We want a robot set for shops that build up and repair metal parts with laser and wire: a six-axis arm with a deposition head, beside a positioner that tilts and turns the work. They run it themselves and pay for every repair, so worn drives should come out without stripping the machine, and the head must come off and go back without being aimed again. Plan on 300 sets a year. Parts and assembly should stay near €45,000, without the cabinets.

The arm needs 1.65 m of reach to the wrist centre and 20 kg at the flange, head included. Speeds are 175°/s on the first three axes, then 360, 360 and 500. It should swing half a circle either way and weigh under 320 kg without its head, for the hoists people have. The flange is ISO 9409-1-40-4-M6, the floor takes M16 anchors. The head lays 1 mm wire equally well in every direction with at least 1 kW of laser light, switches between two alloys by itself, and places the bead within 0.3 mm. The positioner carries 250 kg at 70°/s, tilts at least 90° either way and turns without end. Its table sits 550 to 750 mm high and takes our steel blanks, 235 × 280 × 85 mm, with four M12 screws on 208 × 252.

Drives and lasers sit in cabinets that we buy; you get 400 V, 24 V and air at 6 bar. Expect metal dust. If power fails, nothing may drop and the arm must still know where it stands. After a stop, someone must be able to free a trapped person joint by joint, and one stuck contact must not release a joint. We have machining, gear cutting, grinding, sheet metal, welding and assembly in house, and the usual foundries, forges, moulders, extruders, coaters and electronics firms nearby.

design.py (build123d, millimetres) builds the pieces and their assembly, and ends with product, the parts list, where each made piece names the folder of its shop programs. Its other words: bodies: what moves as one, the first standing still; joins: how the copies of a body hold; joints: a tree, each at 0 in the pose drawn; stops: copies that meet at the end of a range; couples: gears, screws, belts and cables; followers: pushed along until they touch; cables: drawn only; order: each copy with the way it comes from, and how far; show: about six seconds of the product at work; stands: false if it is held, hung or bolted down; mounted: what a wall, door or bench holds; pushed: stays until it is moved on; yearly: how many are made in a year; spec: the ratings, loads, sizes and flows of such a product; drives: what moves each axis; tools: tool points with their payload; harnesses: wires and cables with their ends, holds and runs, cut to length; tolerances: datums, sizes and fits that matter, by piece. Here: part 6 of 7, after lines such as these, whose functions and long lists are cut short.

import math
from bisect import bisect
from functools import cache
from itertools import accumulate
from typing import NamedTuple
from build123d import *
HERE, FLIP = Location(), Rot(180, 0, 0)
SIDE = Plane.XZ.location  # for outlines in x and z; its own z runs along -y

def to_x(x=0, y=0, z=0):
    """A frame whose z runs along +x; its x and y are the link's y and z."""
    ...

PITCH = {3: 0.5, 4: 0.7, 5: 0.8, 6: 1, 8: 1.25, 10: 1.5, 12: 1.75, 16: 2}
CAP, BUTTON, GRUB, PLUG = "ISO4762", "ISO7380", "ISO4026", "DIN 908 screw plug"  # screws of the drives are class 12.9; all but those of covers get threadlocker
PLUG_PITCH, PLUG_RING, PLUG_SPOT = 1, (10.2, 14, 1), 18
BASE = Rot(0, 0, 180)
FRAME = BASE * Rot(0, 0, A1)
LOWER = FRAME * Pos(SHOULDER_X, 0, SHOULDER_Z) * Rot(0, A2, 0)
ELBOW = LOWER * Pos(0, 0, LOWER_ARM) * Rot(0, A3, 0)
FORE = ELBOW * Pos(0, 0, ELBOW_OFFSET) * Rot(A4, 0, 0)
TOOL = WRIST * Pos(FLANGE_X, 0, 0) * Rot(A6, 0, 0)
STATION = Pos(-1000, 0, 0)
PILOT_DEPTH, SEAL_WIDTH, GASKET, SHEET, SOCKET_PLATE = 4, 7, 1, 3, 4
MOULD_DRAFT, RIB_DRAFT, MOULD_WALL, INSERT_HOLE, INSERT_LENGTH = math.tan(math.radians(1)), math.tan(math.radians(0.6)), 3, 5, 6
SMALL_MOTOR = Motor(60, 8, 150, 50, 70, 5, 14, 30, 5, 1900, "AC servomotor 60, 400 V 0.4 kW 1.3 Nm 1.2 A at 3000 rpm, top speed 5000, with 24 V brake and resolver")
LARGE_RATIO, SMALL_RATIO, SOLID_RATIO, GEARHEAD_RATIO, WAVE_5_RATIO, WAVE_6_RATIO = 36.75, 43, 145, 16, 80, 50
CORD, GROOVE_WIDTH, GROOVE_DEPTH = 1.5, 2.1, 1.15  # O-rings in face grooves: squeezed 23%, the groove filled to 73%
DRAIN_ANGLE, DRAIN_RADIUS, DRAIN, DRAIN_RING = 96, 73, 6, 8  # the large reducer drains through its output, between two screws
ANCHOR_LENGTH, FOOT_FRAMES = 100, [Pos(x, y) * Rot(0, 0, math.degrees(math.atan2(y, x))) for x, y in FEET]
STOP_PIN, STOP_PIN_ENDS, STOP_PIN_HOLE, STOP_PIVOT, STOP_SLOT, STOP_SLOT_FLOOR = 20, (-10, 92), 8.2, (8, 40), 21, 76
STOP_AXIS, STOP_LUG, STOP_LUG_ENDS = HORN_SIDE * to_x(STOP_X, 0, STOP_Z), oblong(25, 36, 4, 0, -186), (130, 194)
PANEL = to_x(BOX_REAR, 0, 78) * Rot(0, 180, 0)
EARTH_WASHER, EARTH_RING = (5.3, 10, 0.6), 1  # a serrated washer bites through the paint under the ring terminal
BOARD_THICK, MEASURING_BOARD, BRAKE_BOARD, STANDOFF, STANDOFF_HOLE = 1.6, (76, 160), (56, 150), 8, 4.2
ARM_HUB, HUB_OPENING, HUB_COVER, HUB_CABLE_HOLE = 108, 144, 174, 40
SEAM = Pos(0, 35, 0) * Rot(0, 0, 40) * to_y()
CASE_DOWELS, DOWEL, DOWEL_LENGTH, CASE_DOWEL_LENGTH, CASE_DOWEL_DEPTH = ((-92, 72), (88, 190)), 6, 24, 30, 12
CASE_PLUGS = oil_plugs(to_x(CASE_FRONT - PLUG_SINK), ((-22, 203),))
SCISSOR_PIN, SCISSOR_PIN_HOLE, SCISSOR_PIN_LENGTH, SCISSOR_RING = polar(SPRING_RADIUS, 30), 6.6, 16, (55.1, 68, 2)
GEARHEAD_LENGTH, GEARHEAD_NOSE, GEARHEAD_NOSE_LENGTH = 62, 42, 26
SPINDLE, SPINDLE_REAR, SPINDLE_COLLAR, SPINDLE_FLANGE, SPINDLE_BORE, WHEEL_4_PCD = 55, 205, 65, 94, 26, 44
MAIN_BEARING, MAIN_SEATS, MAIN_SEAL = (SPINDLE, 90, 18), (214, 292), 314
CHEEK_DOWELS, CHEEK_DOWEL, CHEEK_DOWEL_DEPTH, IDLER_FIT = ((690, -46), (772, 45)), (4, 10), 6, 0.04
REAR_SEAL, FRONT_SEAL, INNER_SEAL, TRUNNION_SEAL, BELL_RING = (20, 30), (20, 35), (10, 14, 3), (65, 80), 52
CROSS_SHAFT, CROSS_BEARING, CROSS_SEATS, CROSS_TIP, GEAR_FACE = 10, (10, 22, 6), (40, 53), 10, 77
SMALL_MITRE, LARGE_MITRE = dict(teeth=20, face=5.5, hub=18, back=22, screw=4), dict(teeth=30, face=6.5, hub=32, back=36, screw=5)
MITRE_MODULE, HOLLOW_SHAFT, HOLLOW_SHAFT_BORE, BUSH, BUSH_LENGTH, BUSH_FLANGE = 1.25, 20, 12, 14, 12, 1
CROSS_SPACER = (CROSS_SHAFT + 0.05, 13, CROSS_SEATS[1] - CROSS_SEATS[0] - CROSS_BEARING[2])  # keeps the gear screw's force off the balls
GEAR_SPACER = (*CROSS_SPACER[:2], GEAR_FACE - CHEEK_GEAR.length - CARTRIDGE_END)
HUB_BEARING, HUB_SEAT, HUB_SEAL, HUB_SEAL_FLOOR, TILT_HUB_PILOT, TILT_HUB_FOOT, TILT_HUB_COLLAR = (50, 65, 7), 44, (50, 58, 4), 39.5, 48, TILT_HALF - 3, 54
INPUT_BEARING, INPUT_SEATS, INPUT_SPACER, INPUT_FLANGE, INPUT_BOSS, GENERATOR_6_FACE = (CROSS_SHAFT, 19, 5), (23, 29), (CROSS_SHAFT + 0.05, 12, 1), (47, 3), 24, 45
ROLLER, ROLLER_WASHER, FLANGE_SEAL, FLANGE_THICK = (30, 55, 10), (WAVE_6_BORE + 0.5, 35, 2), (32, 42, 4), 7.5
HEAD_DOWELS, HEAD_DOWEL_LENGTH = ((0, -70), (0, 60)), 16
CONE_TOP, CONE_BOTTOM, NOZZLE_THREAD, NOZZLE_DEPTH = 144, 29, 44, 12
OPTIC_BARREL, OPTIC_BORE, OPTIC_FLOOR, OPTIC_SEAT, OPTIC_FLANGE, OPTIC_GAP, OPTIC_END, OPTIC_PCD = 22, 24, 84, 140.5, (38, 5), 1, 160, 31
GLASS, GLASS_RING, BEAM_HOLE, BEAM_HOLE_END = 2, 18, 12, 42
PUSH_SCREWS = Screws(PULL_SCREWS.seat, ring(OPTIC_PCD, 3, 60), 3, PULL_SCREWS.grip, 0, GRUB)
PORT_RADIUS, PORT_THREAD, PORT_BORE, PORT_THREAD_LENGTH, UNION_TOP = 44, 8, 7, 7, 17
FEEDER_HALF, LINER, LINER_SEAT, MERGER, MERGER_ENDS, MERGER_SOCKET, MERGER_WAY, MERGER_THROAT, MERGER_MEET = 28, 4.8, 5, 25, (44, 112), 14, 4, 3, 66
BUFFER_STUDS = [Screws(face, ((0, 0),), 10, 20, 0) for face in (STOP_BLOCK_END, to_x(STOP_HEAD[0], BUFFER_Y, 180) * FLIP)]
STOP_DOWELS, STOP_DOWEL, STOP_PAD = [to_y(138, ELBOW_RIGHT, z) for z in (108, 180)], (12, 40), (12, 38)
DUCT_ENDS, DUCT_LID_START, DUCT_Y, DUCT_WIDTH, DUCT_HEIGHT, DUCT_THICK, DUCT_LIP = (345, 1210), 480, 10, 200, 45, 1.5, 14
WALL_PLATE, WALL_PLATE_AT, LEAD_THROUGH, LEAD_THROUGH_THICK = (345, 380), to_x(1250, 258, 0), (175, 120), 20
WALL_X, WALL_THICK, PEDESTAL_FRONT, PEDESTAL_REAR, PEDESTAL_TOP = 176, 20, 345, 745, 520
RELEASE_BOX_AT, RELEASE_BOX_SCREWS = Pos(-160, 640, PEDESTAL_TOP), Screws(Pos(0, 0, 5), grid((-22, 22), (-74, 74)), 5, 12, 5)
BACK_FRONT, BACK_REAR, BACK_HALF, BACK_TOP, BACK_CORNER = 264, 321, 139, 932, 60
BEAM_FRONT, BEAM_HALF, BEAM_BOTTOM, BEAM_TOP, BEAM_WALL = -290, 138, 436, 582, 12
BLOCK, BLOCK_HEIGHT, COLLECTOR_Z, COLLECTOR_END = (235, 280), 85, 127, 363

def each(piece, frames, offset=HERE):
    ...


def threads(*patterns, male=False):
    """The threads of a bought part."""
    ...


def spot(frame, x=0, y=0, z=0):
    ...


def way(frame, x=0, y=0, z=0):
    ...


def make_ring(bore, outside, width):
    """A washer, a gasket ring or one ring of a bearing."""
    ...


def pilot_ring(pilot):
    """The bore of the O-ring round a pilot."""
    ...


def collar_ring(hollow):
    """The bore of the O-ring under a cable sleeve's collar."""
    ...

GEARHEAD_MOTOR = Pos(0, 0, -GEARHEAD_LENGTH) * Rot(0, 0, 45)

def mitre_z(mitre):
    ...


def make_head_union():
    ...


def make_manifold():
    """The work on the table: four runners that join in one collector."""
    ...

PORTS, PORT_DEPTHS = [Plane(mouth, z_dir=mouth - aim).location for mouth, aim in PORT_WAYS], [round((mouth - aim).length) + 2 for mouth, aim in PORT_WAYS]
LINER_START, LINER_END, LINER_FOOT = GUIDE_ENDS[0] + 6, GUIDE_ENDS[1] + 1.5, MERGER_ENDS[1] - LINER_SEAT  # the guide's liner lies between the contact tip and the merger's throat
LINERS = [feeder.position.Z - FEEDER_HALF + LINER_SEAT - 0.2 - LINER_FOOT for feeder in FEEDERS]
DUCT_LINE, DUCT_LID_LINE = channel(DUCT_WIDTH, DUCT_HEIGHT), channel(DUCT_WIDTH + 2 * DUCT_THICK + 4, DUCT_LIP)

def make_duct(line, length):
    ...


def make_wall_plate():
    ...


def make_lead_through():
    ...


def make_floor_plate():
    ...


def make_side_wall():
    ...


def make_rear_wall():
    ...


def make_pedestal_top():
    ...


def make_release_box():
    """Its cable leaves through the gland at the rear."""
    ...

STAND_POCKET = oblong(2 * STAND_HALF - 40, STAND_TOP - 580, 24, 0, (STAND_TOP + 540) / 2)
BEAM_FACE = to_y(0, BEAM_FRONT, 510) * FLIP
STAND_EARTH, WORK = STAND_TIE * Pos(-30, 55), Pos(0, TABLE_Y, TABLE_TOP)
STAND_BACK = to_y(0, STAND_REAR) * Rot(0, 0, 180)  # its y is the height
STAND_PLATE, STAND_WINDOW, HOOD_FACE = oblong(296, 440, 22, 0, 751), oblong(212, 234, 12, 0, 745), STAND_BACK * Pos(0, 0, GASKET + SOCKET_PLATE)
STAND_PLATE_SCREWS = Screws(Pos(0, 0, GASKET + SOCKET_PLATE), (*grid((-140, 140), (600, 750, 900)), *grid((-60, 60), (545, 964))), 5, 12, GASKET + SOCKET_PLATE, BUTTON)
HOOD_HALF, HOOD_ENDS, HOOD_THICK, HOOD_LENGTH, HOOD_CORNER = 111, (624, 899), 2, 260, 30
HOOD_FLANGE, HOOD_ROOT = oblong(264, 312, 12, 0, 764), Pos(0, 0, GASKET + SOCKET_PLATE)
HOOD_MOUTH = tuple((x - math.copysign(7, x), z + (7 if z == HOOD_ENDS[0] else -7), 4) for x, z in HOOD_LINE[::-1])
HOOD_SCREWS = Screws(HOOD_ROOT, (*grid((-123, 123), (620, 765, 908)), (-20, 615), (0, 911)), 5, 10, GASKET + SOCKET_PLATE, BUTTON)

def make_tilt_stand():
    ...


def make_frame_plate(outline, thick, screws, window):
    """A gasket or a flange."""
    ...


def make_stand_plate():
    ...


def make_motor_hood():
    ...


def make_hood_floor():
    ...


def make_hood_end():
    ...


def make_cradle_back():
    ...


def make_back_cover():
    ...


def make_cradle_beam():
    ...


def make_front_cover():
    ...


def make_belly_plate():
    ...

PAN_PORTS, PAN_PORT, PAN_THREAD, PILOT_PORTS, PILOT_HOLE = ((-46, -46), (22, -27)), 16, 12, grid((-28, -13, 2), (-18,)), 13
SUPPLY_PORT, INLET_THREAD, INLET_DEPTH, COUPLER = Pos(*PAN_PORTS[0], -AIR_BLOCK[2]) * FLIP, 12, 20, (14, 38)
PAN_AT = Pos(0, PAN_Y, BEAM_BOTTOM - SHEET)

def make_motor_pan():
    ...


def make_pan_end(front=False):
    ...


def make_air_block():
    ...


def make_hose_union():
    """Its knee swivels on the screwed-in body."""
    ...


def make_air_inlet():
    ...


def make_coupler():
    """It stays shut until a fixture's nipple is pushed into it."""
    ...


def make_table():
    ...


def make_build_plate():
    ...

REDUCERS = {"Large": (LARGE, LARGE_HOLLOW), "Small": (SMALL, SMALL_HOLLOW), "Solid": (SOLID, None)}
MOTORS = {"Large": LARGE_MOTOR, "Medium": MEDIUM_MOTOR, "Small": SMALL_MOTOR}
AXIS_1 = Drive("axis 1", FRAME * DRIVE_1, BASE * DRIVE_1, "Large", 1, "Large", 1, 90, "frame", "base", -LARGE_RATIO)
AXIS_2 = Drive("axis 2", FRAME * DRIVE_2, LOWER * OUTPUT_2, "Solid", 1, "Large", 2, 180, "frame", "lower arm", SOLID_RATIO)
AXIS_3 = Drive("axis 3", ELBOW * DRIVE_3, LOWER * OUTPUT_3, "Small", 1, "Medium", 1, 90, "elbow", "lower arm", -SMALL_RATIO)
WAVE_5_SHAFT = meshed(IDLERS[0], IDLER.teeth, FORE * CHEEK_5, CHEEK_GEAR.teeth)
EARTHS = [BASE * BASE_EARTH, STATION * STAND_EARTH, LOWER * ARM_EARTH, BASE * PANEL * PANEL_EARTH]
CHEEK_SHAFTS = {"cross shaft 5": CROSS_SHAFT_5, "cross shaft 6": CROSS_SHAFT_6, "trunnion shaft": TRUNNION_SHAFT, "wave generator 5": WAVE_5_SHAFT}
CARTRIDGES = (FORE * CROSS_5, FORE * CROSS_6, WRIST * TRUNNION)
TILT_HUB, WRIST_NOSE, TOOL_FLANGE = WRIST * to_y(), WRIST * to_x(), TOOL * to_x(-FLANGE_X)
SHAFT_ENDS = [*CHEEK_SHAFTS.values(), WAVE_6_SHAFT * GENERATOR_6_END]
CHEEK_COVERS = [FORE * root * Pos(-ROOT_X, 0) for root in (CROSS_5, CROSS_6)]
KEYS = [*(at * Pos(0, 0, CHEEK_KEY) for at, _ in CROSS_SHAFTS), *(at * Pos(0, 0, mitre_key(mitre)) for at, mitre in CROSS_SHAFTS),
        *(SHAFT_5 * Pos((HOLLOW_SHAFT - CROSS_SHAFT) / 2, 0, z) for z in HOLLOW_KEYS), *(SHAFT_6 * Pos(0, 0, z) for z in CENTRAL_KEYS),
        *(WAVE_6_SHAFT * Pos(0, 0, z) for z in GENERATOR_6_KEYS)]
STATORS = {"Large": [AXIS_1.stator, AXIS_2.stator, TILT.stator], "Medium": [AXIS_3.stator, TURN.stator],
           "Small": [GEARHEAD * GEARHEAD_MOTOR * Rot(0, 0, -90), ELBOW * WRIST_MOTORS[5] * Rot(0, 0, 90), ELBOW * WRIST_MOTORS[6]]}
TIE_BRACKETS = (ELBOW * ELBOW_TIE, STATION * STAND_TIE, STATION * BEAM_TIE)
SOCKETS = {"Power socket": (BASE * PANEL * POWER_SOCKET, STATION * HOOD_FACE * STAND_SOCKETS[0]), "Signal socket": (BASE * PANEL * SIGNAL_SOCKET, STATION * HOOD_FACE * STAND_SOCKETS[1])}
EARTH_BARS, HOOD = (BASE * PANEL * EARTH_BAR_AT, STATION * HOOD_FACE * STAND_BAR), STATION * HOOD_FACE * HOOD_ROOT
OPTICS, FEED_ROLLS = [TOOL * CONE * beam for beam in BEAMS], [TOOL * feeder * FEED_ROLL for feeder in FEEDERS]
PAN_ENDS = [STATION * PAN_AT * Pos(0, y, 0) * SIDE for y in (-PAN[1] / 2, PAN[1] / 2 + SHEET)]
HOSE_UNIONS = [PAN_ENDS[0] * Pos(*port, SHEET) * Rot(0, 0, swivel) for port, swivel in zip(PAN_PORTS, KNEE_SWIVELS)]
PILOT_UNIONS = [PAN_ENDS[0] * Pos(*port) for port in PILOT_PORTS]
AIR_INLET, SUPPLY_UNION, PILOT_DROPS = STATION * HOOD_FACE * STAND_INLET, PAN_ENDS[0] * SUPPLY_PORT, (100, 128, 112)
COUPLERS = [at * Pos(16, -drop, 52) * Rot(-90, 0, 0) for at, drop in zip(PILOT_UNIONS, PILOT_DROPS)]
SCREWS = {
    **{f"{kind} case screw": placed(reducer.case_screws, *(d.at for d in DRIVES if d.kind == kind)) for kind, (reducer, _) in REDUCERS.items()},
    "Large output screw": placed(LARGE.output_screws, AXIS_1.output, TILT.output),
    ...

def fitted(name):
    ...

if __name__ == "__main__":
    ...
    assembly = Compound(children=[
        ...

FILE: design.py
        Pos(DUCT_LID_START, DUCT_Y, DUCT_HEIGHT + DUCT_THICK) * FLIP * make_duct(DUCT_LID_LINE, DUCT_ENDS[1] - DUCT_LID_START),  # Duct lid-1
        WALL_PLATE_AT * make_wall_plate(),  # Wall plate-1
        WALL_PLATE_AT * make_lead_through(),  # Lead-through-1

        STATION * make_floor_plate(),  # Floor plate-1
        *each(make_side_wall(), [STATION * to_x(x) for x in (-WALL_X - WALL_THICK, WALL_X)]),  # Side wall
        STATION * Pos(0, PEDESTAL_REAR - 15) * SIDE * make_rear_wall(),  # Rear wall-1
        STATION * make_pedestal_top(),  # Pedestal top-1
        STATION * RELEASE_BOX_AT * make_release_box(),  # Release box-1
        STATION * make_tilt_stand(),  # Tilt stand-1
        STATION * STAND_BACK * make_frame_plate(STAND_PLATE, GASKET, STAND_PLATE_SCREWS, STAND_POCKET),  # Stand gasket-1
        STATION * STAND_BACK * Pos(0, 0, GASKET) * make_stand_plate(),  # Stand plate-1
        STATION * HOOD_FACE * make_frame_plate(HOOD_FLANGE, GASKET, HOOD_SCREWS, HOOD_MOUTH),  # Hood gasket-1
        STATION * HOOD_FACE * Pos(0, 0, GASKET) * make_frame_plate(HOOD_FLANGE, SOCKET_PLATE, HOOD_SCREWS, HOOD_MOUTH),  # Hood flange-1
        HOOD * make_motor_hood(),  # Motor hood-1
        HOOD * Pos(0, HOOD_ENDS[0]) * Rot(90, 0, 0) * make_hood_floor(),  # Hood floor-1
        HOOD * Pos(0, 0, HOOD_LENGTH) * make_hood_end(),  # Hood end-1
        STATION * make_cradle_back(),  # Cradle back-1

        STATION * Pos(0, BACK_FRONT) * SIDE * make_back_cover(),  # Back cover-1
        STATION * make_cradle_beam(),  # Cradle beam-1
        STATION * BEAM_FACE * make_front_cover(),  # Front cover-1
        STATION * Pos(0, 0, BEAM_BOTTOM) * FLIP * make_belly_plate(),  # Belly plate-1
        STATION * PAN_AT * make_motor_pan(),  # Motor pan-1
        PAN_ENDS[0] * make_pan_end(front=True),  # Pan front-1
        PAN_ENDS[1] * make_pan_end(),  # Pan rear-1
        *each(make_hose_union(), HOSE_UNIONS),  # Hose union
        *each(make_head_union(), PILOT_UNIONS),  # Pilot union
        *each(make_coupler(), COUPLERS),  # Pilot coupler
        PAN_ENDS[0] * make_air_block(),  # Air block-1
        SUPPLY_UNION * make_head_union(),  # Supply union-1
        AIR_INLET * make_air_inlet(),  # Air inlet-1
        STATION * WORK * make_table(),  # Table-1
        STATION * WORK * make_build_plate(),  # Build plate-1
        STATION * WORK * Pos(0, 0, BLOCK_HEIGHT) * make_manifold(),  # Manifold-1

        *fitted("Large case screw"),  # Large case screw
        *fitted("Small case screw"),  # Small case screw
        *fitted("Solid case screw"),  # Solid case screw
        *fitted("Large motor screw"),  # Large motor screw
        *fitted("Medium motor screw"),  # Medium motor screw
        *fitted("Small motor screw"),  # Small motor screw
        *fitted("Large output screw"),  # Large output screw
        *fitted("Small output screw"),  # Small output screw
        *fitted("Solid output screw"),  # Solid output screw
        *fitted("Table screw"),  # Table screw
        *fitted("Large wheel screw"),  # Large wheel screw
        *fitted("Small wheel screw"),  # Small wheel screw
        *fitted("Large pinion screw"),  # Large pinion screw
        *fitted("Small pinion screw"),  # Small pinion screw
        *fitted("Sump screw"),  # Sump screw
        *fitted("Lid screw"),  # Lid screw
        *fitted("Button guard screw"),  # Button guard screw
        *fitted("Panel screw"),  # Panel screw
        *fitted("Power socket screw"),  # Power socket screw
        *fitted("Signal socket screw"),  # Signal socket screw
        *fitted("Board screw"),  # Board screw
        *each(make_ring(*EARTH_WASHER), EARTHS),  # Earth lock washer
        *fitted("Earth screw"),  # Earth screw
        *fitted("Earth bar screw"),  # Earth bar screw
        *each(make_ring(*PLUG_RING), [p for plugs in SCREWS["Oil plug"] for p in plugs.places], Pos(0, 0, -PLUG_RING[2])),  # Plug ring
        *fitted("Oil plug"),  # Oil plug
        *fitted("Blanking plug"),  # Blanking plug
        *fitted("Guard screw"),  # Guard screw
        *fitted("Stay screw"),  # Stay screw
        *fitted("Tie bracket screw"),  # Tie bracket screw
        *fitted("Hub screw"),  # Hub screw
        *fitted("Oval cap screw"),  # Oval cap screw
        *fitted("Cover screw"),  # Cover screw
        *fitted("Gear case screw"),  # Gear case screw
        *fitted("Motor plate screw"),  # Motor plate screw
        *fitted("Gearhead screw"),  # Gearhead screw
        *fitted("Axis 4 wheel screw"),  # Axis 4 wheel screw
        *fitted("Gear set screw"),  # Gear set screw
        *fitted("Large mitre screw"),  # Large mitre screw
        *fitted("Small mitre screw"),  # Small mitre screw
        *fitted("Tube screw"),  # Tube screw
        *fitted("Bell screw"),  # Bell screw
        *fitted("Cartridge screw"),  # Cartridge screw
        *fitted("Trunnion screw"),  # Trunnion screw
        *fitted("Cheek gear screw"),  # Cheek gear screw
        *fitted("Cheek screw"),  # Cheek screw
        *fitted("Wave 5 screw"),  # Wave 5 screw
        *fitted("Tilt screw"),  # Tilt screw
        *fitted("Input carrier screw"),  # Input carrier screw
        *fitted("Wave 6 screw"),  # Wave 6 screw
        *fitted("Nose screw"),  # Nose screw
        *fitted("Nose cap screw"),  # Nose cap screw
        *fitted("Flange screw"),  # Flange screw
        *fitted("Adapter screw"),  # Adapter screw
        *fitted("Spine screw"),  # Spine screw
        *fitted("Carrier screw"),  # Carrier screw
        *fitted("Bracket screw"),  # Bracket screw
        *fitted("Neck screw"),  # Neck screw
        *fitted("Cone screw"),  # Cone screw
        *fitted("Guide screw"),  # Guide screw
        *fitted("Pull screw"),  # Pull screw
        *fitted("Push screw"),  # Push screw
        *fitted("Merger screw"),  # Merger screw
        *fitted("Tie plate screw"),  # Tie plate screw
        *fitted("Feeder screw"),  # Feeder screw
        *fitted("Shroud screw"),  # Shroud screw
        *fitted("Cap screw"),  # Cap screw
        *fitted("Cap cover screw"),  # Cap cover screw
        *fitted("Stop screw"),  # Stop screw
        *fitted("Holder screw"),  # Holder screw
        *fitted("Inner axle screw"),  # Inner axle screw
        *fitted("Outer axle screw"),  # Outer axle screw
        *fitted("Ball half screw"),  # Ball half screw
        *fitted("Lead-through screw"),  # Lead-through screw
        *fitted("Stand screw"),  # Stand screw
        *fitted("Release box screw"),  # Release box screw
        *fitted("Stand stopper"),  # Stand stopper
        *fitted("Stand spare screw"),  # Stand spare screw
        *fitted("Stand plate screw"),  # Stand plate screw
        *fitted("Hood screw"),  # Hood screw
        *fitted("Beam screw"),  # Beam screw
        *fitted("Back cover screw"),  # Back cover screw
        *fitted("Front cover screw"),  # Front cover screw
        *fitted("Belly screw"),  # Belly screw
        *fitted("Gallery plug"),  # Gallery plug
        *fitted("Build plate screw"),  # Build plate screw
    ])


# ---- Pieces ----
WHITE, DARK, BLACK = "#d9d9d4 paint", "#4b4e50 paint", "#161616 paint"
IRON, CAST_ALU, STEEL, ALU, SHEET_ALU = "ductile iron", "aluminium A356", "mild steel S235", "aluminium 6061-T6", "aluminium 5052-H32"
GEAR_STEEL, SHAFT_STEEL, ZINC_SHEET, NBR = "case-hardening steel 16MnCr5", "alloy steel 42CrMo4", "galvanised steel DX51D", "rubber NBR"
MADE = [
    (IRON, WHITE, "Base, Turning frame, Lower arm, Tilt stand, Cradle back, Cradle beam"),
    (CAST_ALU, WHITE, "Elbow housing, Elbow cover, Gear case, Forearm, Fork, Cheek cover, Tilt housing"),
    (STEEL, WHITE, "Sump plate, Base lid, Connector plate, Cable guard, Lower hub cover, Upper hub cover, Stand plate, Hood flange, Motor hood, Hood floor, Hood end, "
                   "Back cover, Front cover, Belly plate, Motor pan, Pan front, Pan rear, Wall plate"),
    (STEEL, DARK, "Floor plate, Side wall, Rear wall, Pedestal top"),
    ("structural steel S355", WHITE, "Harness stay"),
    (STEEL, "steel", "Table"),
    (ZINC_SHEET, "zinc steel", "Tie bracket, Duct, Duct lid"),
    (ALU, WHITE, "Motor plate"),
    ("aluminium 7075-T6", WHITE, "Wrist nose"),
    (ALU, "aluminium", "Input carrier, Head adapter, Head carrier, Head bracket, Spine spacer, Ball axle, Air block"),
    (ALU, BLACK, "Head spine, Head neck, Head cone, Holder post"),
    ("aluminium 7075-T6", BLACK, "Stop block"),
    (SHEET_ALU, BLACK, "Head shroud, Holder arm"),
    (SHEET_ALU, "aluminium", "Tie plate"),
    (GEAR_STEEL, "steel", "Large centre wheel, Small centre wheel, Large pinion, Small pinion, Axis 4 pinion, Wrist pinion, Axis 4 wheel, Scissor wheel, Axis 5 wheel, Axis 6 wheel, "
                          "Cheek gear, Cheek idler"),
    ("spring steel", "steel", "Scissor spring"),
    (SHAFT_STEEL, "steel", "Spindle, Short cross shaft, Long cross shaft, Generator 5 shaft, Generator 6 shaft, Tilt hub, Tool flange"),
    (SHAFT_STEEL, WHITE, "Damper pin"),
    ("steel C45", "steel", "Large sleeve, Small sleeve, Cartridge, Trunnion, Idler axle, Nose cap, Roller washer"),
    ("steel C45", "blackened steel", "Stop pin"),
    ("hardened shaft steel", "steel", "Hollow shaft, Central shaft"),
    ("copper", "#3a2e2a paint", "Nozzle"),
    ("brass C360", "brass", "Wire guide, Wire merger"),
    (NBR, "black rubber", "Lid gasket, Panel gasket, Stand gasket, Hood gasket, Cover gasket, Damper, Button membrane, Sleeve cap"),
    ("PA6", "black plastic", "Oval cap, Ball half"),
    ("PC-ABS V0", "#707274 plastic", "Head cap, Cap cover"),
    ("acetal (POM)", "black plastic", "Lead-through, Cap clamp"),
    ("acetal (POM)", "#d9d9d4 plastic", "Button guard"),
    ("FR4", "green plastic", "Measuring board, Brake board")]
PIECES = {name: {"folder": name.lower().replace(" ", "_").replace("-", "_"), "material": material, "finish": finish}
          for material, finish, names in MADE for name in names.split(", ")}


def thread(d, pitch, frame, z0, z1, male=False):
    return {"male": male, "d": d, "pitch": pitch, "from": spot(frame, z=z0), "to": spot(frame, z=z1)}


def bought(name, grams, finish="steel", tapped=(), material="steel"):
    return {"bought": name, "grams": round(grams, 1), "finish": finish, "material": material, **({"threads": list(tapped)} if tapped else {})}


def o_ring(bore):
    return {"bought": f"ORING {bore}x{CORD}", "material": NBR}


def mitre_gear(mitre, bore, grams):
    tapped = thread(mitre["screw"], PITCH[mitre["screw"]], to_x(0, 0, mitre_z(mitre)) * FLIP, mitre["hub"] / 2, bore / 2)
    return bought(f"mitre gear module {MITRE_MODULE}, {mitre['teeth']} teeth, bore {bore} with keyway, hardened and ground", grams, tapped=[tapped])


def lip_seal(grams, shaft, outside, width=SEAL_WIDTH):
    return bought(f"radial lip seal {shaft}x{outside}x{width}, FKM", grams, "black rubber", material="rubber FKM")


REDUCER_NAMES = {"Large": f"hollow cycloidal reducer {LARGE_RATIO}:1, 1176 Nm, main bearing 3920 Nm", "Small": f"hollow cycloidal reducer {SMALL_RATIO}:1, 490 Nm",
                 "Solid": f"cycloidal reducer {SOLID_RATIO}:1, 1225 Nm"}
GEARHEAD_NAME = f"planetary gearbox 60, {GEARHEAD_RATIO}:1"
WAVE_5_NAME = f"flat strain wave component set size 25, {WAVE_5_RATIO}:1, 44 Nm, with keyed solid generator"
WAVE_6_NAME = f"strain wave component set size 17, {WAVE_6_RATIO}:1, 21 Nm, with keyed solid generator"
FEEDER_NAME = "wire feeder with 24 V 30 W gear motor, encoder on its pressure roll, a wire sensor in each guide and a 250 N load cell in its foot"
PIECES |= {f"{kind} motor {part}": bought(motor.name, share * motor.grams, finish) for kind, motor in MOTORS.items() for part, share, finish in (
    ("stator", 0.55, WHITE), ("rotor", 0.22, "steel"), ("brake", 0.13, "steel"), ("resolver", 0.03, "steel"), ("cover", 0.07, WHITE))}
for kind, case, output, hub in (("Large", 7700, 11900, 1400), ("Small", 2900, 6400, 700), ("Solid", 4600, 8000, 0)):
    reducer, hollow = REDUCERS[kind]
    PIECES[f"{kind} reducer case"] = bought(REDUCER_NAMES[kind], case, WHITE)
    PIECES[f"{kind} reducer output"] = bought(REDUCER_NAMES[kind], output, WHITE, threads(reducer.output_screws))
    PIECES[f"{kind} case O-ring"] = o_ring(pilot_ring(reducer.pilot))
    if hollow:
        PIECES[f"{kind} sleeve O-ring"] = o_ring(collar_ring(hollow))
        PIECES[f"{kind} reducer input"] = bought(REDUCER_NAMES[kind], hub, tapped=threads(hollow.wheel_screws))
        PIECES[f"{kind} sleeve seal"] = lip_seal(12, hollow.sleeve, hollow.seal)
PIECES |= {
    "Axis 2 input gear": bought(REDUCER_NAMES["Solid"], 700), "Turn input gear": bought(REDUCER_NAMES["Solid"], 780),
    "Gearhead housing": bought(GEARHEAD_NAME, 700, tapped=threads(SMALL_MOTOR.screws.at(GEARHEAD_MOTOR))),
    **{f"{kind} motor O-ring": o_ring(pilot_ring(motor.pilot)) for kind, motor in MOTORS.items()}, "Gearhead O-ring": o_ring(pilot_ring(GEARHEAD_NOSE)),
    "Gearhead output": bought(GEARHEAD_NAME, 260), "Gearhead input": bought(GEARHEAD_NAME, 120),
    "Wave 5 spline": bought(WAVE_5_NAME, 115), "Wave 5 flexspline": bought(WAVE_5_NAME, 35), "Wave 5 generator": bought(WAVE_5_NAME, 110),
    "Wave 6 spline": bought(WAVE_6_NAME, 68), "Wave 6 flexspline": bought(WAVE_6_NAME, 30), "Wave 6 generator": bought(WAVE_6_NAME, 52),
    "Hollow mitre gear": mitre_gear(LARGE_MITRE, HOLLOW_SHAFT, 80), "Large mitre gear": mitre_gear(LARGE_MITRE, CROSS_SHAFT, 115), "Small mitre gear": mitre_gear(SMALL_MITRE, CROSS_SHAFT, 22),
    **{f"{name} bearing {ring} ring": {"bought": size} for ring in ("inner", "outer") for name, size in (("Rear", "BEARING 6804"), ("Front", "BEARING 6204"), ("Cross", "BEARING 6900"), ("Input", "BEARING 6800"))},
    "Main bearing inner ring": bought("angular contact bearing 7011, 55x90x18", 130), "Main bearing outer ring": bought("angular contact bearing 7011, 55x90x18", 260),
    "Trunnion bearing inner ring": bought("ball bearing 6813, 65x85x10", 40), "Trunnion bearing outer ring": bought("ball bearing 6813, 65x85x10", 85),
    "Hub bearing inner ring": bought("ball bearing 6810, 50x65x7", 17), "Hub bearing outer ring": bought("ball bearing 6810, 50x65x7", 35),
    "Roller bearing inner ring": bought("crossed roller bearing 3010, 30x55x10", 35), "Roller bearing outer ring": bought("crossed roller bearing 3010, 30x55x10", 85),
    "Hub seal": lip_seal(4, *HUB_SEAL), "Flange seal": lip_seal(4, *FLANGE_SEAL),
    "Spindle seal": lip_seal(30, SPINDLE_COLLAR, MAIN_BEARING[1]), "Rear seal": lip_seal(4, *REAR_SEAL), "Front seal": lip_seal(7, *FRONT_SEAL),
    "Inner seal": lip_seal(0.5, *INNER_SEAL), "Trunnion seal": lip_seal(17, *TRUNNION_SEAL),
    "Drain O-ring": o_ring(DRAIN_RING), "Bell O-ring": o_ring(BELL_RING), "Glass O-ring": o_ring(GLASS_RING),
    "Plug ring": bought("DIN 7603 sealing ring 10x14x1", 0.6, "copper", material="copper"),
    "Bush": bought(f"flanged sintered bush {CROSS_SHAFT}x{BUSH}x{BUSH_LENGTH}", 7, "bronze", material="sintered bronze"),
    "Steady bush": bought("oil-filled sintered bush 10x13x10", 3.7, "bronze", material="sintered bronze"),
    **{name: bought(f"ground bearing spacer {CROSS_SHAFT}x{outside}x{length}", 0.0062 * (outside ** 2 - bore ** 2) * length) for name, (bore, outside, length) in (
        ("Cross spacer", CROSS_SPACER), ("Gear spacer", GEAR_SPACER), ("Input spacer", INPUT_SPACER))},
    "Main bearing shim": bought("laminated shim ring 55x65x1", 7), "Trunnion shim": bought("laminated shim ring 65x70x1", 4), "Scissor ring": bought("DIN 988 shim ring 55x68x2", 19),
    "Buffer": bought("polyurethane buffer 50 x 30, 90 Shore A, on a steel plate with M10 stud", 125, "black rubber", [thread(10, PITCH[10], HERE, 0, -BUFFER_STUDS[0].length, True)], "TPU"),
    "Stop washer": bought("ISO 7092 hardened washer M12", 2.8), "Holder washer": {"bought": "ISO7089 M10"},
    "Hub grommet": bought(f"rubber grommet for a {HUB_CABLE_HOLE} mm hole", 4, "black rubber", material=NBR),
    **{name: bought(f"coiled steel wire liner 1.5 x {LINER}, cut to {length:.0f}", length / 10) for name, length in (
        ("Wire liner", LINER_END - LINER_START), ("Short feeder liner", LINERS[0]), ("Long feeder liner", LINERS[1]))},
    **{name: bought("push-in hose union 6 mm, M8 x 1 taper", 9, finish, [thread(PORT_THREAD, 1, HERE, 0, -PORT_THREAD_LENGTH, True)], "brass")
       for name, finish in (("Head union", "chrome"), ("Pilot union", "black plastic"), ("Supply union", "black plastic"))},
    "Key": bought("DIN 6885 parallel key 3x3x8", 0.5), "Long key": bought("DIN 6885 parallel key 3x3x16", 1.1),
    "Cheek gear washer": bought("DIN 9021 washer M4", 0.8), "Earth lock washer": bought("DIN 6798 A serrated lock washer M5", 0.2),
    **{name: {"bought": f"ISO2338 {d}x{length}"} for name, d, length in (
        ("Case dowel", DOWEL, CASE_DOWEL_LENGTH), ("Flange dowel", DOWEL, HEAD_DOWEL_LENGTH), ("Wheel dowel", DOWEL, DOWEL_LENGTH), ("Head dowel", DOWEL, HEAD_DOWEL_LENGTH),
        ("Stop pivot", *STOP_PIVOT), ("Scissor pin", DOWEL, SCISSOR_PIN_LENGTH), ("Cheek dowel", *CHEEK_DOWEL), ("Stop dowel", *STOP_DOWEL))},
    "Guard clamp": bought("split cable clamp, 9 to 11 mm", 5, "#8c8f92 plastic", material="PA6"),
    "Insert": {"bought": f"INSERT M4x{INSERT_LENGTH}"}, "Axle washer": bought("DIN 9021 washer M8", 6.2, "blackened steel"),
    "Standoff": {"bought": f"STANDOFF M3x{STANDOFF}"},
    # The anchors are bonded 125 deep into the concrete; only their ends above the floor are drawn
    "Anchor": {"bought": f"ROD M16x{ANCHOR_LENGTH}"}, "Anchor washer": {"bought": "ISO7089 M16"}, "Anchor nut": {"bought": "ISO4032 M16"},
    "Power socket": bought("heavy-duty socket size 16B, 32 crimp contacts and leading PE, 500 V 16 A", 210, "#8c8f92 paint", material="aluminium"),
    "Earth bar": bought("earth bar, 10 ways", 60, "brass", material="brass"),
    "Release box": bought("push-button box, three spring-return buttons with 24 V 2 A contacts, IP66, with cable gland", 350, "#8c8f92 plastic", material="PA6"),
    "Signal socket": bought("M23 flange socket, 26 pins, 7 A", 45, "chrome", material="brass"),
    "Focusing optic": bought("fibre collimator with focusing lens, 976 nm 200 W, working distance 87", 110, "chrome",
                             [thread(PUSH_SCREWS.d, PUSH_SCREWS.pitch, p, 0, -OPTIC_FLANGE[1]) for p in PUSH_SCREWS.places]),
    "Cover glass": bought("fused silica cover glass 24 x 2, coated for 976 nm", 2, "clear", material="glass"),
    "Contact tip": bought("contact tip M6 for 1 mm wire", 7, "copper", [thread(6, 1, HERE, 0, 6, True)], "copper"),
    "Hose union": bought("push-in swivel hose union 45 degrees, 10 mm, M16 x 1", 32, "black plastic", [thread(PAN_PORT, 1, HERE, 0, -PAN_THREAD, True)], "brass"),
    "Air inlet": bought("push-in bulkhead union 6 mm, M12 x 1", 16, "chrome", [thread(INLET_THREAD, 1, HERE, 0, -SOCKET_PLATE, True)], "brass"),
    "Pilot coupler": bought("self-closing quick coupler plug, size 2.7, for 6 mm hose", 22, "chrome", material="brass"),
    "Feeder body": bought(FEEDER_NAME, 964, "aluminium"), "Feed roll": bought(FEEDER_NAME, 70),
    "Build plate": bought("steel build plate, a consumable blank", 43500) | {"prop": True},
    "Manifold": bought("exhaust manifold, the work on the table", 3200, "#6b6966 paint", material="stainless steel 316") | {"prop": True},
    **{name: {"bought": f"{s.kind} M{s.d}x{s.length}", "finish": "blackened steel" if s.kind == CAP else "zinc steel"} for name, (s, *_) in SCREWS.items()},
    **{name: bought(f"{PLUG} M10 x {PLUG_PITCH}", 7, tapped=[thread(10, PLUG_PITCH, HERE, 0, -CASE_PLUGS.length, True)]) for name in ("Oil plug", "Blanking plug")}}
PIECES["Nozzle"]["threads"] = [thread(NOZZLE_THREAD, 1, HERE, CONE_BOTTOM, CONE_BOTTOM + 6, True)]
PIECES["Head cone"]["threads"] = [thread(NOZZLE_THREAD, 1, HERE, CONE_BOTTOM, CONE_BOTTOM + NOZZLE_DEPTH)]


# ---- Order of assembly; each step also says which body its copies belong to ----
BODIES = {"base": []}
MINUS_X, PLUS_X, MINUS_Y, PLUS_Y, DOWN, UP = (-1, 0, 0), (1, 0, 0), (0, -1, 0), (0, 1, 0), (0, 0, -1), (0, 0, 1)


def copies(name, *numbers):
    return [f"{name}-{n}" for n in numbers]


def put(what, frame=None, side=UP, travel=300):
    """A step: copies by their body, or a group, coming from that side of a frame."""
    if isinstance(what, dict):
        for body_name, names in what.items():
            BODIES.setdefault(body_name, []).extend(names.split(", ") if isinstance(names, str) else names)
        what = [name for names in what.values() for name in (names.split(", ") if isinstance(names, str) else names)]
    return {"put": [what] if isinstance(what, str) else what, **({"from": way(frame, *side), "travel": travel} if frame is not None else {})}


def screw(body_name, name, index=0, travel=None):
    first, screws = sum(len(s.spots) for s in SCREWS[name][:index]) + 1, SCREWS[name][index]
    return put({body_name: copies(name, *range(first, first + len(screws.spots)))}, screws.seat, UP, travel or screws.length + 10)


def led_in(what, frame, *moves):
    """A step whose copies leave their place by several straight moves."""
    return put(what) | {"path": [way(frame, *move) for move in moves]}


def plug_steps(body_name, index, travel=20):
    plugs, first = SCREWS["Oil plug"][index], sum(len(s.spots) for s in SCREWS["Oil plug"][:index]) + 1
    return [put({body_name: copies("Plug ring", *range(first, first + len(plugs.spots)))}, plugs.seat, UP, travel), screw(body_name, "Oil plug", index, travel)]


def key_step(number, shaft_body):
    return put({shaft_body: f"Key-{number}"}, KEYS[number - 1], PLUS_X, 4)


def group(name, frame, side, travel, *steps):
    """Built aside, then fitted."""
    return [{"group": name, "steps": list(steps)}, put(f"@{name}", frame, side, travel)]


def motor_parts(kind, number, housing, rotor):
    return [put({housing: [f"{kind} motor {part}-{number}" for part in ("stator", "brake", "resolver", "cover")], rotor: copies(f"{kind} motor rotor", number)}),
            put({housing: f"{kind} motor O-ring-{number}"}, STATORS[kind][number - 1], UP, 70)]


def reducer_steps(d):
    kind, n, hub = d.kind, d.number, f"{d.joint} wheel"
    parts = {d.housing: f"{kind} reducer case-{n}", d.driven: f"{kind} reducer output-{n}"}
    seal, screws = put({d.housing: f"{kind} case O-ring-{n}"}, d.at, UP, 70), screw(d.housing, f"{kind} case screw", n - 1, 90)
    if not d.hollow:
        return [*group(f"{d.joint} reducer", d.at, DOWN, 300, put(parts | {f"{d.joint} rotor": f"{d.joint.capitalize()} input gear-1"}), seal), screws]
    return [put({d.housing: f"{kind} sleeve seal-{n}"}, d.at, DOWN, 100),
            *group(f"{d.joint} reducer", d.at, DOWN, 200, put(parts | {hub: f"{kind} reducer input-{n}"}), seal, put({hub: f"{kind} centre wheel-{n}"}, d.at, UP, 30), screw(hub, f"{kind} wheel screw", n - 1, 40)),
            screws, put({d.driven: [f"{kind} sleeve O-ring-{n}", *[f"Drain O-ring-{n}"] * (kind == "Large")]}, d.at, DOWN, 20), put({d.driven: f"{kind} sleeve-{n}"}, d.at, DOWN, 200)]


def motor_steps(d):
    rotor = f"{d.joint} rotor"
    steps = motor_parts(d.motor_kind, d.motor_number, d.housing, rotor)
    if d.hollow:
        steps += [put({rotor: f"{d.kind} pinion-{d.number}"}, d.at, DOWN, 60), screw(rotor, f"{d.kind} pinion screw", d.number - 1)]
    name, screws = f"{d.motor_kind} motor screw", SCREWS[f"{d.motor_kind} motor screw"][d.motor_number - 1]
    in_flutes = (led_in({d.housing: f"{name}-{n}"}, screws.seat, (0, 0, 30), (x / 5, y / 5, 0)) for n, (x, y) in enumerate(screws.spots, 4 * d.motor_number - 3))
    return [*group(f"{d.joint} motor", d.at, UP, 300, *steps), *(in_flutes if d.motor_kind == "Large" else [screw(d.housing, name, d.motor_number - 1, 30)])]


def bearing(name, number, inner, outer, frame=None, side=UP, travel=60):
    return put({inner: f"{name} bearing inner ring-{number}", outer: f"{name} bearing outer ring-{number}"}, frame, side, travel)


def cartridge_steps(n, cartridge, housing, shaft_body, shaft, mitre, mitre_screw_name, mitre_screw_index, *journal_steps):
    at = CARTRIDGES[n]
    return group(shaft_body, at, UP, 120, put({housing: cartridge}), *journal_steps, bearing("Cross", 2 * n + 1, shaft_body, housing, at, DOWN), put({shaft_body: shaft}, at, DOWN, 60),
                 put({shaft_body: f"Cross spacer-{n + 1}"}, at, UP, 40), bearing("Cross", 2 * n + 2, shaft_body, housing, at),
                 key_step(n + 4, shaft_body), put({shaft_body: mitre}, at, DOWN, 40), screw(shaft_body, mitre_screw_name, mitre_screw_index))


def shaft_end_steps(n, shaft_body):
    return [put({shaft_body: f"Cheek gear washer-{n}"}, SHAFT_ENDS[n - 1], UP, 20), screw(shaft_body, "Cheek gear screw", n - 1)]


def cheek_gear_steps(n, shaft_body):
    at = CHEEK_SHAFTS[shaft_body]
    key = [put({shaft_body: f"Gear spacer-{n}"}, at, UP, 30), key_step(n, shaft_body)] if n < 4 else []
    return [*key, put({shaft_body: f"Cheek gear-{n}"}, at, UP, 40), *shaft_end_steps(n, shaft_body)]


def cheek_cover_steps(n):
    at, idler = CHEEK_COVERS[n - 1], f"idler {n + 4}"
    return [put({"forearm": copies("Cheek dowel", 2 * n - 1, 2 * n)}, at, UP, 20),
            *group(f"cheek cover {n}", at, UP, 30, put({"forearm": f"Cheek cover-{n}"}), put({"forearm": f"Idler axle-{n}"}, at, DOWN, 20),
                   *group(idler, at, DOWN, 20, put({idler: f"Cheek idler-{n}"}), bearing("Cross", 8 + n, "forearm", idler, at, DOWN, 20))),
            screw("forearm", "Cheek screw", n - 1), *plug_steps("forearm", 8 + n)]


def wrist_motor_steps(axis):
    rotor, n = f"axis {axis} rotor", axis - 3
    return [*group(f"axis {axis} motor", ELBOW, MINUS_X, 60, *motor_parts("Small", n, "elbow", rotor), put({rotor: f"Wrist pinion-{n - 1}"}, ELBOW, PLUS_X, 40), screw(rotor, "Gear set screw", n - 1)),
            screw("elbow", "Small motor screw", n - 1, 20)]


def earth_steps(number, body_name="base"):
    return [put({body_name: f"Earth lock washer-{number}"}, EARTHS[number - 1], UP, 20), screw(body_name, "Earth screw", number - 1)]


def tie_bracket_steps(n, body_name):
    return [put({body_name: f"Tie bracket-{n}"}, TIE_BRACKETS[n - 1], UP, 250), screw(body_name, "Tie bracket screw", n - 1)]


def socket_steps(n):
    return [step for name in SOCKETS for step in (put({"base": f"{name}-{n}"}, SOCKETS[name][n - 1], UP, 40), screw("base", f"{name} screw", n - 1))]


def earth_bar_steps(n):
    return [put({"base": f"Earth bar-{n}"}, EARTH_BARS[n - 1], UP, 20), screw("base", "Earth bar screw", n - 1)]


def optic_steps(n):
    return [*(put({"tool": f"{name}-{n}"}, OPTICS[n - 1], UP, 80) for name in ("Cover glass", "Glass O-ring", "Focusing optic")), screw("tool", "Pull screw", n - 1), screw("tool", "Push screw", n - 1)]


FOOT_STEPS = [
    put({"frame": "Turning frame-1"}), *reducer_steps(AXIS_1), put({"base": "Base-1"}, HERE, DOWN), screw("base", "Large output screw", 0, 140), *plug_steps("base", 7, 40),
    put({"stop pin": "Stop pin-1"}, HERE, UP, 90), put({"base": "Stop pivot-1"}, BASE * STOP_AXIS, UP, 50), put({"frame": "Sleeve cap-1"}, HERE, UP, 30)]
FRAME_STEPS = [
    *motor_steps(AXIS_1), *reducer_steps(AXIS_2), *motor_steps(AXIS_2), *plug_steps("frame", 0), *plug_steps("frame", 1, 30),
    *group("guard", FRAME, PLUS_Y, 200, put({"frame": "Cable guard-1"}), put({"frame": "Guard clamp-1"}, HERE, DOWN, 40)), screw("frame", "Guard screw"),
    put({"frame": "Harness stay-1"}, FRAME, MINUS_Y), screw("frame", "Stay screw"),
    *group("lower arm", LOWER, MINUS_Y, 60, put({"lower arm": "Lower arm-1"}),
           *group("damper", LOWER, PLUS_Y, 50, put({"lower arm": "Damper pin-1"}), put({"lower arm": "Damper-1"}, LOWER, MINUS_Y, 70))), screw("lower arm", "Solid output screw", 0, 60),
    *group("elbow", ELBOW, PLUS_Y, 60, put({"elbow": "Elbow housing-1"}), *reducer_steps(AXIS_3), *motor_steps(AXIS_3), *plug_steps("elbow", 4), *tie_bracket_steps(1, "elbow")),
    screw("lower arm", "Small output screw", 0, 120), *earth_steps(3, "lower arm")]
NESTED_STEPS = group(
    "nested shafts", FORE, MINUS_X, 80, put({"hollow shaft": "Hollow shaft-1"}), put({"hollow shaft": "Steady bush-1"}, FORE, PLUS_X, 130),
    *(put({"hollow shaft": f"{name}-{n}"}, FORE, side, 20) for name in ("Inner seal", "Bush") for n, side in ((1, PLUS_X), (2, MINUS_X))),
    bearing("Front", 1, "hollow shaft", "forearm", FORE, PLUS_X), key_step(7, "hollow shaft"), put({"hollow shaft": "Hollow mitre gear-1"}, FORE, PLUS_X, 30), screw("hollow shaft", "Large mitre screw", 0),
    *group("central shaft", FORE, PLUS_X, 600, put({"central shaft": "Central shaft-1"}), key_step(9, "central shaft"), put({"central shaft": "Small mitre gear-1"}, FORE, PLUS_X, 30),
           screw("central shaft", "Small mitre screw", 0)))
WAVE_5_STEPS = [
    put({"forearm": "Hub seal-1"}, TILT_HUB, UP, 60),
    *group("tilt hub", TILT_HUB, UP, 80, put({"wrist": "Tilt hub-1"}), bearing("Hub", 1, "wrist", "forearm", TILT_HUB, DOWN, 30),
           *group("generator 5 shaft", TILT_HUB, DOWN, 60, put({"wave generator 5": "Generator 5 shaft-1"}),
                  *(bearing("Cross", n, "wave generator 5", "wrist", TILT_HUB, side, 40) for n, side in ((7, DOWN), (8, UP))))),
    put({"forearm": "Wave 5 spline-1"}, TILT_HUB, UP, 40), screw("forearm", "Wave 5 screw"), put({"wrist": "Wave 5 flexspline-1"}, TILT_HUB, UP, 40), screw("wrist", "Tilt screw", 0, 60),
    put({"wave generator 5": "Cross spacer-4"}, TILT_HUB, UP, 40), put({"wave generator 5": "Long key-1"}, WAVE_5_SHAFT, PLUS_X, 4), put({"wave generator 5": "Wave 5 generator-1"}, TILT_HUB, UP, 40)]
WAVE_6_STEPS = [
    *group("input carrier", WRIST_NOSE, UP, 60, put({"wrist": "Input carrier-1"}), bearing("Input", 1, "wave generator 6", "wrist", WRIST_NOSE, DOWN, 20),
           put({"wave generator 6": "Generator 6 shaft-1"}, WRIST_NOSE, DOWN, 40), put({"wave generator 6": "Input spacer-1"}, WRIST_NOSE, UP, 30),
           bearing("Input", 2, "wave generator 6", "wrist", WRIST_NOSE, UP, 30), put({"wave generator 6": "Input spacer-2"}, WRIST_NOSE, UP, 30),
           key_step(11, "wave generator 6"), put({"wave generator 6": "Small mitre gear-4"}, WRIST_NOSE, DOWN, 30), screw("wave generator 6", "Small mitre screw", 3), key_step(12, "wave generator 6")),
    screw("wrist", "Input carrier screw", 0, 40), put({"wave generator 6": "Wave 6 generator-1"}, WRIST_NOSE, UP, 40), *shaft_end_steps(5, "wave generator 6"),
    *group("nose", WRIST_NOSE, UP, 40, put({"wrist": "Wrist nose-1"}), put({"wrist": "Wave 6 spline-1"}, WRIST_NOSE, DOWN, 20), screw("wrist", "Wave 6 screw"),
           *group("tool flange", WRIST_NOSE, UP, 30, put({"tool": "Tool flange-1"}), put({"tool": "Flange dowel-1"}, WRIST_NOSE, UP, 30),
                  *group("nose cap", WRIST_NOSE, DOWN, 30, put({"wrist": "Nose cap-1"}), put({"wrist": "Flange seal-1"}, WRIST_NOSE, DOWN, 20)), bearing("Roller", 1, "tool", "wrist", WRIST_NOSE, DOWN, 30)),
           screw("wrist", "Nose cap screw"), put({"tool": "Roller washer-1"}, WRIST_NOSE, DOWN, 40), put({"tool": "Wave 6 flexspline-1"}, WRIST_NOSE, DOWN, 40), screw("tool", "Flange screw", 0, 50)),
    screw("wrist", "Nose screw")]

WRIST_STEPS = [
    put({"forearm": "Fork-1"}), put({"wrist": "Tilt housing-1"}, FORE, PLUS_X, 120), *WAVE_5_STEPS, *WAVE_6_STEPS,
    put({"forearm": "Trunnion seal-1"}, FORE, MINUS_Y, 60),
    # The trunnion takes its shim and bearing on the bench, standing on its collar; a sleeve on the outer ring then pushes the group into the fork
    *cartridge_steps(2, "Trunnion-1", "wrist", "trunnion shaft", "Long cross shaft-2", "Small mitre gear-3", "Small mitre screw", 2,
                     put({"wrist": "Trunnion shim-1"}, CARTRIDGES[2], DOWN, 40), bearing("Trunnion", 1, "wrist", "forearm", CARTRIDGES[2], DOWN, 40)),
    screw("wrist", "Trunnion screw", 0, 60), *NESTED_STEPS,
    *cartridge_steps(0, "Cartridge-1", "forearm", "cross shaft 5", "Short cross shaft-1", "Large mitre gear-1", "Large mitre screw", 1), screw("forearm", "Cartridge screw", 0, 60),
    *cartridge_steps(1, "Cartridge-2", "forearm", "cross shaft 6", "Long cross shaft-1", "Small mitre gear-2", "Small mitre screw", 1), screw("forearm", "Cartridge screw", 1, 60),
    *(step for n, shaft_body in enumerate(CHEEK_SHAFTS, 1) for step in cheek_gear_steps(n, shaft_body)),
    *cheek_cover_steps(1), *cheek_cover_steps(2),
    put({"forearm": "Bell O-ring-1"}, FORE, MINUS_X, 520)]
UPPER_ARM_STEPS = [*group(
    "upper arm", ELBOW, PLUS_X, 300, *WRIST_STEPS,
    *group("forearm", FORE, MINUS_X, 560, put({"forearm": "Forearm-1"}), put({"forearm": "Front seal-1"}, FORE, PLUS_X, 20), put({"forearm": "Spindle-1"}, FORE, MINUS_X, 30), screw("forearm", "Tube screw"),
           put({"forearm": "Rear seal-1"}, FORE, MINUS_X, 30)), screw("forearm", "Bell screw", 0, 70),
    *group("gear case", ELBOW, MINUS_X, 220, put({"elbow": "Gear case-1"}), bearing("Main", 1, "forearm", "elbow", ELBOW, MINUS_X, 100), bearing("Main", 2, "forearm", "elbow", ELBOW, PLUS_X),
           put({"elbow": "Spindle seal-1"}, ELBOW, PLUS_X, 40)), bearing("Rear", 1, "hollow shaft", "forearm", FORE, MINUS_X, 100),
    put({"forearm": "Main bearing shim-1"}, FORE, MINUS_X, 100), put({"forearm": "Scissor ring-1"}, FORE, MINUS_X, 100),
    *group("sprung wheel", FORE, MINUS_X, 100, put({"forearm": "Axis 4 wheel-1"}), put({"forearm": copies("Scissor spring", *range(1, 7))}, FORE, PLUS_X, 20),
           put({"forearm": "Scissor wheel-1"}, FORE, PLUS_X, 20), put({"forearm": "Scissor pin-1"}, FORE, PLUS_X, 30)),
    put({"forearm": copies("Wheel dowel", 1, 2, 3)}, FORE, MINUS_X, 80), screw("forearm", "Axis 4 wheel screw", 0, 80),
    key_step(8, "hollow shaft"), put({"hollow shaft": "Axis 5 wheel-1"}, FORE, MINUS_X, 60), screw("hollow shaft", "Gear set screw", 3, 100),
    key_step(10, "central shaft"), put({"central shaft": "Axis 6 wheel-1"}, FORE, MINUS_X, 40), screw("central shaft", "Gear set screw", 4), *plug_steps("elbow", 2), *plug_steps("elbow", 3, 30),
    put({"elbow": "Case dowel-1, Case dowel-2"}, ELBOW, MINUS_X, 20),
    *group("wrist motors", ELBOW, MINUS_X, 80, put({"elbow": "Motor plate-1"}), *wrist_motor_steps(5), *wrist_motor_steps(6),
           *group("gearhead", ELBOW, MINUS_X, 90, put({"elbow": "Gearhead housing-1", "gearhead shaft": "Gearhead output-1", "axis 4 rotor": "Gearhead input-1"}),
                  put({"elbow": "Gearhead O-ring-1"}, ELBOW, PLUS_X, 70),
                  put({"gearhead shaft": "Axis 4 pinion-1"}, ELBOW, PLUS_X, 50), screw("gearhead shaft", "Gear set screw", 0)), screw("elbow", "Gearhead screw", 0, 20),
           *group("axis 4 motor", ELBOW, MINUS_X, 60, *motor_parts("Small", 1, "elbow", "axis 4 rotor")), screw("elbow", "Small motor screw", 0, 20)),
    screw("elbow", "Motor plate screw")), *(put({"elbow": copies("Gear case screw", *side)}, ELBOW, PLUS_X, 120) for side in ((1, 2, 5), (3, 4, 6)))]
# The harness is laid after the grommet, with its contacts crimped on and every hand hole still open
CLOSING_STEPS = [
    put({"base": "Measuring board-1"}, HERE, UP, 200), screw("base", "Board screw", 0), *earth_steps(1), put({"base": "Panel gasket-1"}, BASE * PANEL, UP, 20), put({"base": "Lid gasket-1"}, HERE, UP, 20),
    put({"lower arm": "Lower hub cover-1"}, LOWER, MINUS_Y, 20), put({"lower arm": "Hub grommet-1"}, LOWER, MINUS_Y, 20),
    *(step for n in (1, 2) for step in (put({"lower arm": f"Oval cap-{n}"}, LOWER, PLUS_Y, 60), screw("lower arm", "Oval cap screw", n - 1))), screw("lower arm", "Hub screw", 0),
    *group("panel", BASE * PANEL, UP, 40, put({"base": "Connector plate-1"}), *socket_steps(1), *earth_bar_steps(1), *earth_steps(4)), screw("base", "Panel screw"),
    *group("lid", HERE, UP, 60, put({"base": "Base lid-1"}), put({"base": copies("Standoff", *range(1, 7))}, HERE, UP, 20), put({"base": "Brake board-1"}, HERE, DOWN, 20), screw("base", "Board screw", 1),
           put({"base": "Button membrane-1"}, HERE, UP, 20), put({"base": "Button guard-1"}, HERE, UP, 20), screw("base", "Button guard screw")),
    screw("base", "Lid screw"), put({"base": "Sump plate-1"}, HERE, DOWN, 30), screw("base", "Sump screw"), put({"lower arm": "Upper hub cover-1"}, LOWER, MINUS_Y, 20), screw("lower arm", "Hub screw", 1),
    put({"elbow": "Cover gasket-1"}, ELBOW * SEAM, UP), put({"elbow": "Elbow cover-1"}, ELBOW * SEAM, UP), screw("elbow", "Cover screw", 0, 150),
    put({"elbow": "Stop dowel-1, Stop dowel-2"}, ELBOW, MINUS_Y, 30),
    *group("stop block", ELBOW, MINUS_Y, 30, put({"elbow": "Stop block-1"}), *(put({"elbow": f"Buffer-{n}"}, ELBOW * stud.seat, UP, 30) for n, stud in enumerate(BUFFER_STUDS, 1))),
    put({"elbow": "Stop washer-1, Stop washer-2"}, ELBOW, MINUS_Y, 60), screw("elbow", "Stop screw", 0, 100), put({"elbow": "Holder post-1, Holder post-2"}, ELBOW, MINUS_Y, 30),
    *group("holder", ELBOW, MINUS_Y, 30, put({"elbow": "Holder arm-1"}), put({"elbow": "Ball axle-1"}, ELBOW, MINUS_Y, 30), screw("elbow", "Inner axle screw")),
    put({"elbow": "Holder washer-1, Holder washer-2"}, ELBOW, MINUS_Y, 10), screw("elbow", "Holder screw")]
# The head is built, aimed and leak-tested on the bench
HEAD_STEPS = [put({"tool": "Head adapter-1"}, TOOL, PLUS_X, 30), screw("tool", "Adapter screw"), put({"tool": "Head dowel-1, Head dowel-2"}, TOOL, PLUS_X, 30), *group(
    "head", TOOL, PLUS_X, 30, put({"tool": "Head spine-1"}), put({"tool": copies("Spine spacer", 1, 2, 3, 4)}, TOOL, PLUS_X, 60),
    *group("carrier", TOOL, PLUS_X, 30, put({"tool": "Head neck-1"}), put({"tool": "Head bracket-1"}, TOOL, MINUS_X, 30), screw("tool", "Neck screw", 0, 90),
           put({"tool": "Head carrier-1"}, TOOL, MINUS_X, 30), screw("tool", "Bracket screw")), screw("tool", "Carrier screw"),
    *group("cone", TOOL, DOWN, 60, put({"tool": "Head cone-1"}), *(step for n in range(1, 7) for step in optic_steps(n)),
           *(put({"tool": f"Head union-{n}"}, TOOL * port, UP, 40) for n, port in enumerate(PORTS, 1))), screw("tool", "Cone screw", 0, 120),
    *(step for n in (1, 2) for step in (put({"tool": f"Feeder body-{n}", f"feed roll {n}": f"Feed roll-{n}"}, TOOL, PLUS_X, 60),
                                         screw("tool", "Feeder screw", n - 1))),
    put({"tool": "Short feeder liner-1, Long feeder liner-1"}, TOOL, DOWN, 10), led_in({"tool": "Wire merger-1"}, TOOL, (0, 0, -10), (60, 0, 0)),
    put({"tool": "Wire guide-1"}, TOOL, DOWN, 330), screw("tool", "Guide screw"), screw("tool", "Merger screw"), put({"tool": "Wire liner-1"}, TOOL, DOWN, 330),
    put({"tool": "Contact tip-1"}, TOOL, DOWN, 30), put({"tool": "Nozzle-1"}, TOOL, DOWN, 40),
    *(step for n, side in ((1, MINUS_Y), (2, PLUS_Y)) for step in (put({"tool": f"Tie plate-{n}"}, TOOL, side, 20), screw("tool", "Tie plate screw", n - 1))),
    put({"tool": "Head shroud-1"}, TOOL, PLUS_X, 240), *(screw("tool", "Shroud screw", n) for n in (0, 1)),
    *group("cap", TOOL, UP, 60, put({"tool": "Head cap-1"}), put({"tool": "Insert-3, Insert-4"}, TOOL, MINUS_Y, 20), put({"tool": copies("Insert", 5, 6, 7)}, TOOL, PLUS_Y, 20),
           *(put({"tool": f"Cap clamp-{n}"}, TOOL, PLUS_Y, 70) for n in (1, 2)),
           *group("cap cover", TOOL, PLUS_Y, 70, put({"tool": "Cap cover-1"}), put({"tool": "Insert-1, Insert-2"}, TOOL, PLUS_Y, 20)), screw("tool", "Cap cover screw", 0, 70)),
    *(screw("tool", "Cap screw", n) for n in (0, 1))), screw("tool", "Spine screw")]
ANCHOR_PARTS = ("Anchor washer", "Anchor nut")
# The conduits are laid into the ball's inner half before the outer one shuts it
BALL_STEPS = [
    *group("inner ball half", ELBOW, MINUS_Y, 240, put({"ball": "Ball half-1"}), put({"ball": "Insert-8, Insert-9"}, ELBOW, MINUS_Y, 20)),
    put({"ball": "Ball half-2"}, ELBOW, MINUS_Y, 130), screw("ball", "Ball half screw", 0, 80), put({"elbow": "Axle washer-1"}, ELBOW, MINUS_Y, 20), screw("elbow", "Outer axle screw")]
CELL_STEPS = [
    put({"base": "Duct-1"}, HERE, UP, 20), put({"base": "Duct lid-1"}, HERE, UP, 30), put({"base": "Wall plate-1"}, HERE, PLUS_X, 30), put({"base": "Lead-through-1"}, HERE, MINUS_X, 30), screw("base", "Lead-through screw")]
